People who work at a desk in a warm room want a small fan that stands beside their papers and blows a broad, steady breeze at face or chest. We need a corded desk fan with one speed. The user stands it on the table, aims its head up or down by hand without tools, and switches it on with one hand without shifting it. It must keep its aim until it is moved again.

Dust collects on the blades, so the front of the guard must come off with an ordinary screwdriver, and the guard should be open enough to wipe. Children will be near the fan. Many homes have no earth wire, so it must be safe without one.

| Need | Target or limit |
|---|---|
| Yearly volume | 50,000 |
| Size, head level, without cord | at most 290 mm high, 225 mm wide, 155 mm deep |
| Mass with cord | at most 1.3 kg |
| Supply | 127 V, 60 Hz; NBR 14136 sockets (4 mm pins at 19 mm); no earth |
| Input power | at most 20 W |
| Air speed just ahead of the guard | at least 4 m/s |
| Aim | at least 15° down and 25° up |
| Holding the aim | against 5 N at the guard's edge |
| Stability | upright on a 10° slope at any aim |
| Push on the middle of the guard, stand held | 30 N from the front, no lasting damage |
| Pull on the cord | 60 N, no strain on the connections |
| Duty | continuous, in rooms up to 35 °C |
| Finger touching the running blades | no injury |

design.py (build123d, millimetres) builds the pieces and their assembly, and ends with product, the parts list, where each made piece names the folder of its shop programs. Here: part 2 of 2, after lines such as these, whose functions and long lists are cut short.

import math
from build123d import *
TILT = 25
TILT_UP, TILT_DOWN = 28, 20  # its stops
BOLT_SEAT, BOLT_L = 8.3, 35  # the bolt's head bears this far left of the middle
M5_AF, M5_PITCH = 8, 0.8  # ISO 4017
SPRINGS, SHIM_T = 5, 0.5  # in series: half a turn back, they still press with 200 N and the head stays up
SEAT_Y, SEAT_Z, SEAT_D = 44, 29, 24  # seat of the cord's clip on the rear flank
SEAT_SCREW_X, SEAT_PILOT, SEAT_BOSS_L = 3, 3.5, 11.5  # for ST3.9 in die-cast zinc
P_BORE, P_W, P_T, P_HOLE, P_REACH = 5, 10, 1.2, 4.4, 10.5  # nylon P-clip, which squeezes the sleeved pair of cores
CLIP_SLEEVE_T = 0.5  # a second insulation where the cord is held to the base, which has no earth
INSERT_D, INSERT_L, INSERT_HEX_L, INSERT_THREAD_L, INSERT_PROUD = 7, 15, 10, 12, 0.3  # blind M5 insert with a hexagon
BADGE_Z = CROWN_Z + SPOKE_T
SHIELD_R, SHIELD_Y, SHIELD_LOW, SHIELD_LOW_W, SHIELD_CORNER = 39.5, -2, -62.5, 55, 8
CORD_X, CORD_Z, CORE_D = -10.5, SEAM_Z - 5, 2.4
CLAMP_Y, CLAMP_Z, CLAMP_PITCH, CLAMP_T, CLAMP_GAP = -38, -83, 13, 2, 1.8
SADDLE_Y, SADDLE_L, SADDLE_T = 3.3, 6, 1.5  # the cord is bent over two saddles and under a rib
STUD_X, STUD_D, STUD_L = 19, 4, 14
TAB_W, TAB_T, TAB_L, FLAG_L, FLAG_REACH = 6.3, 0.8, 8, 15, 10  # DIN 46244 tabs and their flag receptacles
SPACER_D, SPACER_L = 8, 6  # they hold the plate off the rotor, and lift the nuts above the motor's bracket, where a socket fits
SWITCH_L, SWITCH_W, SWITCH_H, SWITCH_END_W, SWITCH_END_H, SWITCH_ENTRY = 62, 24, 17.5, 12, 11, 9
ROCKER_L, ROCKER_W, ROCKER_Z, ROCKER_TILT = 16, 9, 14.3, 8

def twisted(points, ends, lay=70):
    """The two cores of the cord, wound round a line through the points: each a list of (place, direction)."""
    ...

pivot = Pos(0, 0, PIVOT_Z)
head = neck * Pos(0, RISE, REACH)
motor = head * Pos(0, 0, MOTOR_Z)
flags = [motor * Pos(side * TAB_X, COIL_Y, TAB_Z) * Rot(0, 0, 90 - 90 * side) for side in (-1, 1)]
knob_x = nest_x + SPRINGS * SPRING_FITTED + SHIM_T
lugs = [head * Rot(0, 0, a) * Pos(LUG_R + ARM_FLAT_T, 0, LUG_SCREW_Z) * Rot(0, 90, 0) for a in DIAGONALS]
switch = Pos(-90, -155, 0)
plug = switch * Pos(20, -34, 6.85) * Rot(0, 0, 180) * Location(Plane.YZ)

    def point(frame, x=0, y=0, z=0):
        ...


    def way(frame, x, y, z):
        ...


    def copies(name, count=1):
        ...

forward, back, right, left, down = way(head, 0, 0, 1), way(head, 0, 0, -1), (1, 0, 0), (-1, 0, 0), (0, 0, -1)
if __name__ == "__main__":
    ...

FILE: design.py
    # The cord runs from the plug to the switch, which breaks its live core, round the base to the clip, and in a slack loop to the housing
    entry_x, clip_x, clip_z = SWITCH_L / 2 - SWITCH_ENTRY, SEAT_SCREW_X - P_REACH, SEAT_Z + P_T + P_BORE / 2
    ends = [[point(switch, side * x, 0, SWITCH_H / 2) for x in (entry_x, SWITCH_L / 2 + 2)] for side in (-1, 1)]
    to_switch = twisted([point(plug, z=52), point(switch, -50, -17, 3), *reversed(ends[0])], (left, right))
    on_table = twisted([*ends[1], (-42, -138, 4), (-44, -91, 2.5), (-49, -60, 2.5), (-51, 0, 2.5), (-52, 35, 2.5), (-48, 64, 2.5), (-34, 72, 2.5), (-16, 74, 6),
                        (clip_x, 70, 21), (clip_x, 60, 31), (clip_x, SEAT_Y + P_W / 2, clip_z), (clip_x, SEAT_Y - P_W / 2, clip_z)], (right, (0, -1, 0)))
    clip_sleeve = [["stand", (a + b) / 2, (u + v).normalized()] for (a, u), (b, v) in zip(*on_table) if a.X > -20]  # from the table up through the clip

    def rise(aside):
        return ["stand", (aside - 7, 29, 42), (-0.3, -0.3, 1)]

    def in_head(x, y, z, *to):
        return ["head", point(head, x, y, z), way(head, *to)]

    def inlet(aside):
        return [in_head(-22 + aside, -84, -52, 0.7, 1, 0.5), in_head(CORD_X + aside, SHIELD_LOW, CORD_Z, 0, 1, 0), in_head(CORD_X + 2 + aside, -53, -55, 0.3, 0.25, -1)]

    def lead(core, side, flag):
        """From the switch through clip and clamp to the coil, with enough to spare to connect it with the cover off."""
        x = side * CORE_D / 2
        return [*[["stand", *p] for p in core],
                rise(x),
                ["stand", (x - 19, 34, 48 + x), (-1, 0.3, 0)],
                in_head(-31 + x, -96, -65, 0.1, 1, 0.9),
                *inlet(x),
                *[in_head(x, CLAMP_Y + y, CLAMP_Z - z, 0, 1, 0) for y, z in ((-SADDLE_Y, CLAMP_GAP / 2), (0, SADDLE_T + CORE_D / 2), (SADDLE_Y, CLAMP_GAP / 2))],
                in_head(2 * x, -20, -86, side * 0.4, 1, 0),
                in_head(side * 22, 2, -83, side, 0.3, 1),
                in_head(side * 28, -10, -72, 0, -1, 0),
                ["head", point(flag, FLAG_REACH, 0, 2 - FLAG_L), way(flag, -1, 0, 0)]]

    cores = [*[[["stand", *p] for p in core] for core in to_switch], *map(lead, on_table, (-1, 1), flags)]

    grey, grey_plastic = "#c6c7bb paint", "#c6c7bb plastic"
    # The stock 120 V motor's frame; the 127 V coil, the fuse, the short studs and the flat are ordered with it.
    motor_name = f"shaded-pole motor 127 V, 15 W, frame 48, stack 16, clockwise seen from the shaft's end, with thermal fuse, studs M4 x {STUD_L} and a flat on the shaft"
    switch_name = "rocker switch in the cord, 1-pole, 250 V, 2 A, for 2 x 0.75 mm2"
    knob_turns = math.ceil((BOLT_L - BOLT_SEAT - knob_x) / M5_PITCH)
    arms, motor_parts = copies("Guard arm", 4), ["Motor stator-1", "Motor coil-1", "Motor brackets-1"]
    product = {
        "name": "Tilting desk fan",
        "yearly": 50000,
        "pieces": {
            "Base": {"folder": "base", "material": "zinc", "finish": grey},
            "Foot": {"folder": "foot", "material": "rubber", "finish": "#b9a583 rubber"},
            "Sleeve": {"folder": "sleeve", "material": "sintered steel", "finish": grey},
            "Wing knob": {"folder": "wing_knob", "material": "ABS", "finish": grey_plastic},
            "Neck": {"folder": "neck", "material": "zinc", "finish": grey},
            "Front shell": {"folder": "front_shell", "material": "PC-ABS V0", "finish": grey_plastic},
            "Rear cover": {"folder": "rear_cover", "material": "PC-ABS V0", "finish": grey_plastic},
            "Cord clamp": {"folder": "cord_clamp", "material": "PA6-GF30 V0", "finish": "black plastic"},
            "Motor plate": {"folder": "motor_plate", "material": "galvanised steel DX51D", "finish": "zinc steel"},
            "Impeller": {"folder": "impeller", "material": "LDPE", "finish": "#0a6cb4 plastic"},  # about 48 Shore D
            "Guard arm": {"folder": "guard_arm", "material": "structural steel S355", "finish": grey},
            "Rear ring": {"folder": "rear_ring", "material": "structural steel S355", "finish": grey},
            "Front guard": {"folder": "front_guard", "material": "zinc", "finish": grey},
            "Badge": {"folder": "badge", "material": "brass C260", "finish": "brass"},
            "Motor stator": {"bought": motor_name, "material": "electrical steel", "finish": "grey steel", "grams": 211},
            "Motor coil": {"bought": motor_name, "material": "copper wire", "finish": "white tape", "grams": 97},
            "Motor brackets": {"bought": motor_name, "material": "zinc steel", "finish": "zinc steel", "grams": 34,
                               "threads": [{"male": True, "d": STUD_D, "pitch": 0.7, "from": [x, 0, 0], "to": [x, 0, STUD_L]} for x in (-STUD_X, STUD_X)]},
            "Motor rotor": {"bought": motor_name, "material": "steel", "finish": "steel", "grams": 52},
            "Receptacle": {"bought": "insulated flag receptacle 6.3 x 0.8, for 0.75 mm2", "material": "brass", "finish": "white plastic", "grams": 1},
            "Switch": {"bought": switch_name, "material": "pc", "finish": "#e3d9c0 plastic", "grams": 11},
            "Switch rocker": {"bought": switch_name, "material": "pc", "finish": "#e3d9c0 plastic", "grams": 1.4},
            "Plug": {"bought": "two-pin mains plug NBR 14136, 1.5 m twisted cord 2 x 0.75 mm2", "material": "pvc", "finish": "#e3d9c0 plastic", "grams": 55},
            "Cord clip": {"bought": "nylon P-clip 5 mm, 10 wide, M4", "material": "pa6", "finish": "white plastic", "grams": 0.6, "flexible": True},
            "Hub clip": {"bought": "spring steel compression clip for a hub of 8.5 mm", "material": "spring steel", "finish": "blackened steel", "grams": 0.6, "flexible": True},
            "Friction washer": {"bought": "vulcanised fibre washer 5.3 x 24 x 0.8", "material": "fibre", "finish": "#4a3528 plastic", "grams": 0.3},
            "Tilt bolt": {"bought": f"ISO4017 M5x{BOLT_L}"},
            "Disc spring": {"bought": "disc spring DIN 2093 A, 10 x 5.2 x 0.5, 325 N", "material": "spring steel 51CrV4", "finish": "blackened steel", "grams": 0.22, "flexible": True},
            "Knob shim": {"bought": "shim ring 5 x 10 x 0.5, steel, DIN 988", "material": "steel strip, cold rolled", "finish": "steel", "grams": 0.23},
            "Knob insert": {"bought": "blind hexagon insert for moulding in, M5 x 15, 8 across flats, brass", "material": "brass", "finish": "brass", "grams": 4,
                            "threads": [{"male": False, "d": 5, "pitch": M5_PITCH, "from": [0, 0, 0], "to": [0, 0, INSERT_THREAD_L]}]},
            "Motor spacer": {"bought": f"aluminium round spacer M4 x {SPACER_L}, plain, outside {SPACER_D}", "material": "aluminium", "finish": "plain aluminium", "grams": 0.58},
            "Motor nut": {"bought": "ISO10511 M4"},
            "Neck screw": {"bought": "TAPPING 2.9x13"},
            "Housing screw": {"bought": "TAPPING 2.9x19"},
            "Plate screw": {"bought": "TAPPING 2.9x9.5"},
            "Arm screw": {"bought": "TAPPING 2.9x9.5"},
            "Clamp screw": {"bought": "TAPPING 2.9x9.5"},
            "Clip screw": {"bought": "TAPPING 3.9x13"},
            "Guard wave washer": {"bought": "DIN137 M2.5"},
            "Guard screw": {"bought": "ISO7045 M2.5x5"},
        },
        "bodies": {
            "stand": ["Base-1"],
            "knob": ["Wing knob-1", "Knob insert-1"],
            "head": ["Neck-1", "Front shell-1", "Rear cover-1", "Motor plate-1", "Cord clamp-1", "Rear ring-1", "Front guard-1", "Badge-1", *arms, *motor_parts,
                     *copies("Housing screw", 3), *copies("Neck screw", 2), *copies("Clamp screw", 2), *copies("Guard screw", 4), *copies("Guard wave washer", 4),
                     *copies("Arm screw", 4), *copies("Plate screw", 4), *copies("Motor spacer", 2), *copies("Motor nut", 2), *copies("Receptacle", 2)],
            "rotor": ["Motor rotor-1", "Impeller-1", "Hub clip-1"],
            "rocker": ["Switch rocker-1"],
        },
        "joins": [
            *[[f, "Base-1", "press"] for f in copies("Foot", 4)],
            *[[a, "Rear ring-1", "weld"] for a in arms],  # resistance welds at the crossings
            ["Wing knob-1", "Knob insert-1", "overmould"],
            *[[r, "Motor coil-1", "press"] for r in copies("Receptacle", 2)],  # pushed onto the tabs
            ["Impeller-1", "Motor rotor-1", "press"],
            ["Hub clip-1", "Impeller-1", "clamp"],
            ["Badge-1", "Front guard-1", "glue"],
        ],
        "joints": [  # the knob presses the tongue and washer against the left cheek, through the disc springs and the sleeve
            {"name": "knob", "type": "screw", "on": "stand", "moves": "knob", "at": pivot.position, "axis": right, "pitch": M5_PITCH,
             "range": [0, 360 * knob_turns], "comes_out": True},
            {"name": "tilt", "type": "hinge", "on": "stand", "moves": "head", "at": pivot.position, "axis": right, "range": [TILT - TILT_UP, TILT + TILT_DOWN],
             "after": {"knob": 180}, "holds_by": ["Friction washer-1", "Neck-1"]},
            {"name": "spin", "type": "hinge", "on": "head", "moves": "rotor", "at": motor.position, "axis": back},
            {"name": "switch", "type": "hinge", "on": "stand", "moves": "rocker", "at": point(switch, z=ROCKER_Z), "axis": (0, 1, 0), "range": [0, 2 * ROCKER_TILT], "holds_by": ["Switch-1", "Switch rocker-1"]},
        ],
        "stops": [{"joint": "tilt", "at": end, "between": ["Neck-1", "Base-1"]} for end in (TILT - TILT_UP, TILT + TILT_DOWN)],
        "cables": [*[{"d": CORE_D, "finish": "#e3d9c0 plastic", "through": core} for core in cores],
                   {"d": 2 * CORE_D + 0.6, "finish": "#e3d9c0 plastic", "through": [*inlet(0), in_head(0, CLAMP_Y - SADDLE_Y - 1, CLAMP_Z - CLAMP_GAP / 2, 0, 1, 0)]},  # a shrunk-on sleeve, from the notch to the clamp
                   {"d": 2 * (CORE_D + CLIP_SLEEVE_T), "finish": "#e3d9c0 plastic", "through": [*clip_sleeve, rise(0)]}],  # another, in the clip and over the base's edges
        "order": [
            {"put": ["Base-1"]},
            {"put": copies("Foot", 4), "from": down, "travel": 15},
            {"group": "rear guard", "steps": [{"put": ["Rear ring-1"]}, *[{"put": [a], "from": forward, "travel": 50} for a in arms]]},
            {"group": "cover", "steps": [
                {"put": ["Rear cover-1"]},
                {"put": ["Cord clamp-1"], "from": forward, "travel": 50},
                {"put": copies("Clamp screw", 2), "from": forward, "travel": 55}]},
            {"group": "impeller", "steps": [{"put": ["Impeller-1"]}, {"put": ["Hub clip-1"], "from": back, "travel": 15}]},
            {"group": "motor", "steps": [
                {"put": [*motor_parts, "Motor rotor-1"]},
                {"put": copies("Motor spacer", 2), "from": forward, "travel": 20},
                {"put": ["Motor plate-1"], "from": forward, "travel": 45},
                {"put": copies("Motor nut", 2), "from": forward, "travel": 20}]},
            {"group": "head", "steps": [
                {"put": ["Front shell-1"]},
                {"put": ["@rear guard"], "from": back, "travel": 50},
                {"put": copies("Arm screw", 4), "from": back, "travel": 30},
                {"put": ["Neck-1"], "from": back, "travel": 60},
                {"put": copies("Neck screw", 2), "from": back, "travel": 50},
                {"put": ["@motor"], "from": back, "travel": 60},
                {"put": copies("Plate screw", 4), "from": back, "travel": 55},
                {"put": copies("Receptacle", 2), "from": back, "travel": 20},
                {"put": ["@cover"], "from": back, "travel": 60},
                {"put": copies("Housing screw", 3), "from": forward, "travel": 50},
                {"put": ["@impeller"], "from": forward, "travel": 40},
                {"put": ["Front guard-1"], "from": forward, "travel": 40},
                *[{"put": [copy], "from": way(lug, 0, 0, 1), "travel": 12} for name in ("Guard wave washer", "Guard screw") for copy, lug in zip(copies(name, 4), lugs)],
                {"put": ["Badge-1"], "from": forward, "travel": 10}]},
            {"put": ["Friction washer-1"], "from": (0, 0, 1), "travel": 30},
            {"put": ["@head"], "from": (0, 0, 1), "travel": 40},
            {"put": ["Tilt bolt-1"], "from": left, "travel": 50},
            {"put": ["Sleeve-1"], "from": right, "travel": 30},
            *[{"put": [copy], "from": right, "travel": 20} for copy in (*copies("Disc spring", SPRINGS), "Knob shim-1")],
            {"group": "knob", "steps": [{"put": ["Knob insert-1"]}, {"put": ["Wing knob-1"], "from": right, "travel": 20}]},  # in the mould
            {"put": ["@knob"], "from": right, "travel": 20},
            {"put": ["Cord clip-1"], "from": (0, 1, 0.5), "travel": 20},  # sprung over the cord
            {"put": ["Clip screw-1"], "from": (0, 0, 1), "travel": 15},
            {"put": ["Switch-1", "Switch rocker-1"], "from": (0, 0, 1), "travel": 20},  # switch and plug come on the cord, which is wired before the cover is closed
            {"put": ["Plug-1"], "from": (0, 0, 1), "travel": 20},
        ],
        "show": [
            {"move": {"knob": 180}, "seconds": 0.6},
            {"move": {"tilt": 35}, "seconds": 1},
            {"move": {"tilt": 15}, "seconds": 0.7},
            {"move": {"knob": 0}, "seconds": 0.6},
            {"move": {"switch": 2 * ROCKER_TILT}, "seconds": 0.3},
            {"move": {"spin": 2160}, "seconds": 3, "steady": True},
        ],
        "spec": {"volts": 127, "watts": 15, "rpm": 2600, "grams": 1050,
                 "loads": [{"joint": "knob", "newton_metres": 1}, {"on": "Front guard-1", "newtons": 30, "way": back, "at": point(head, z=BADGE_Z)}]},  # a hand on the knob, and on the guard
    }
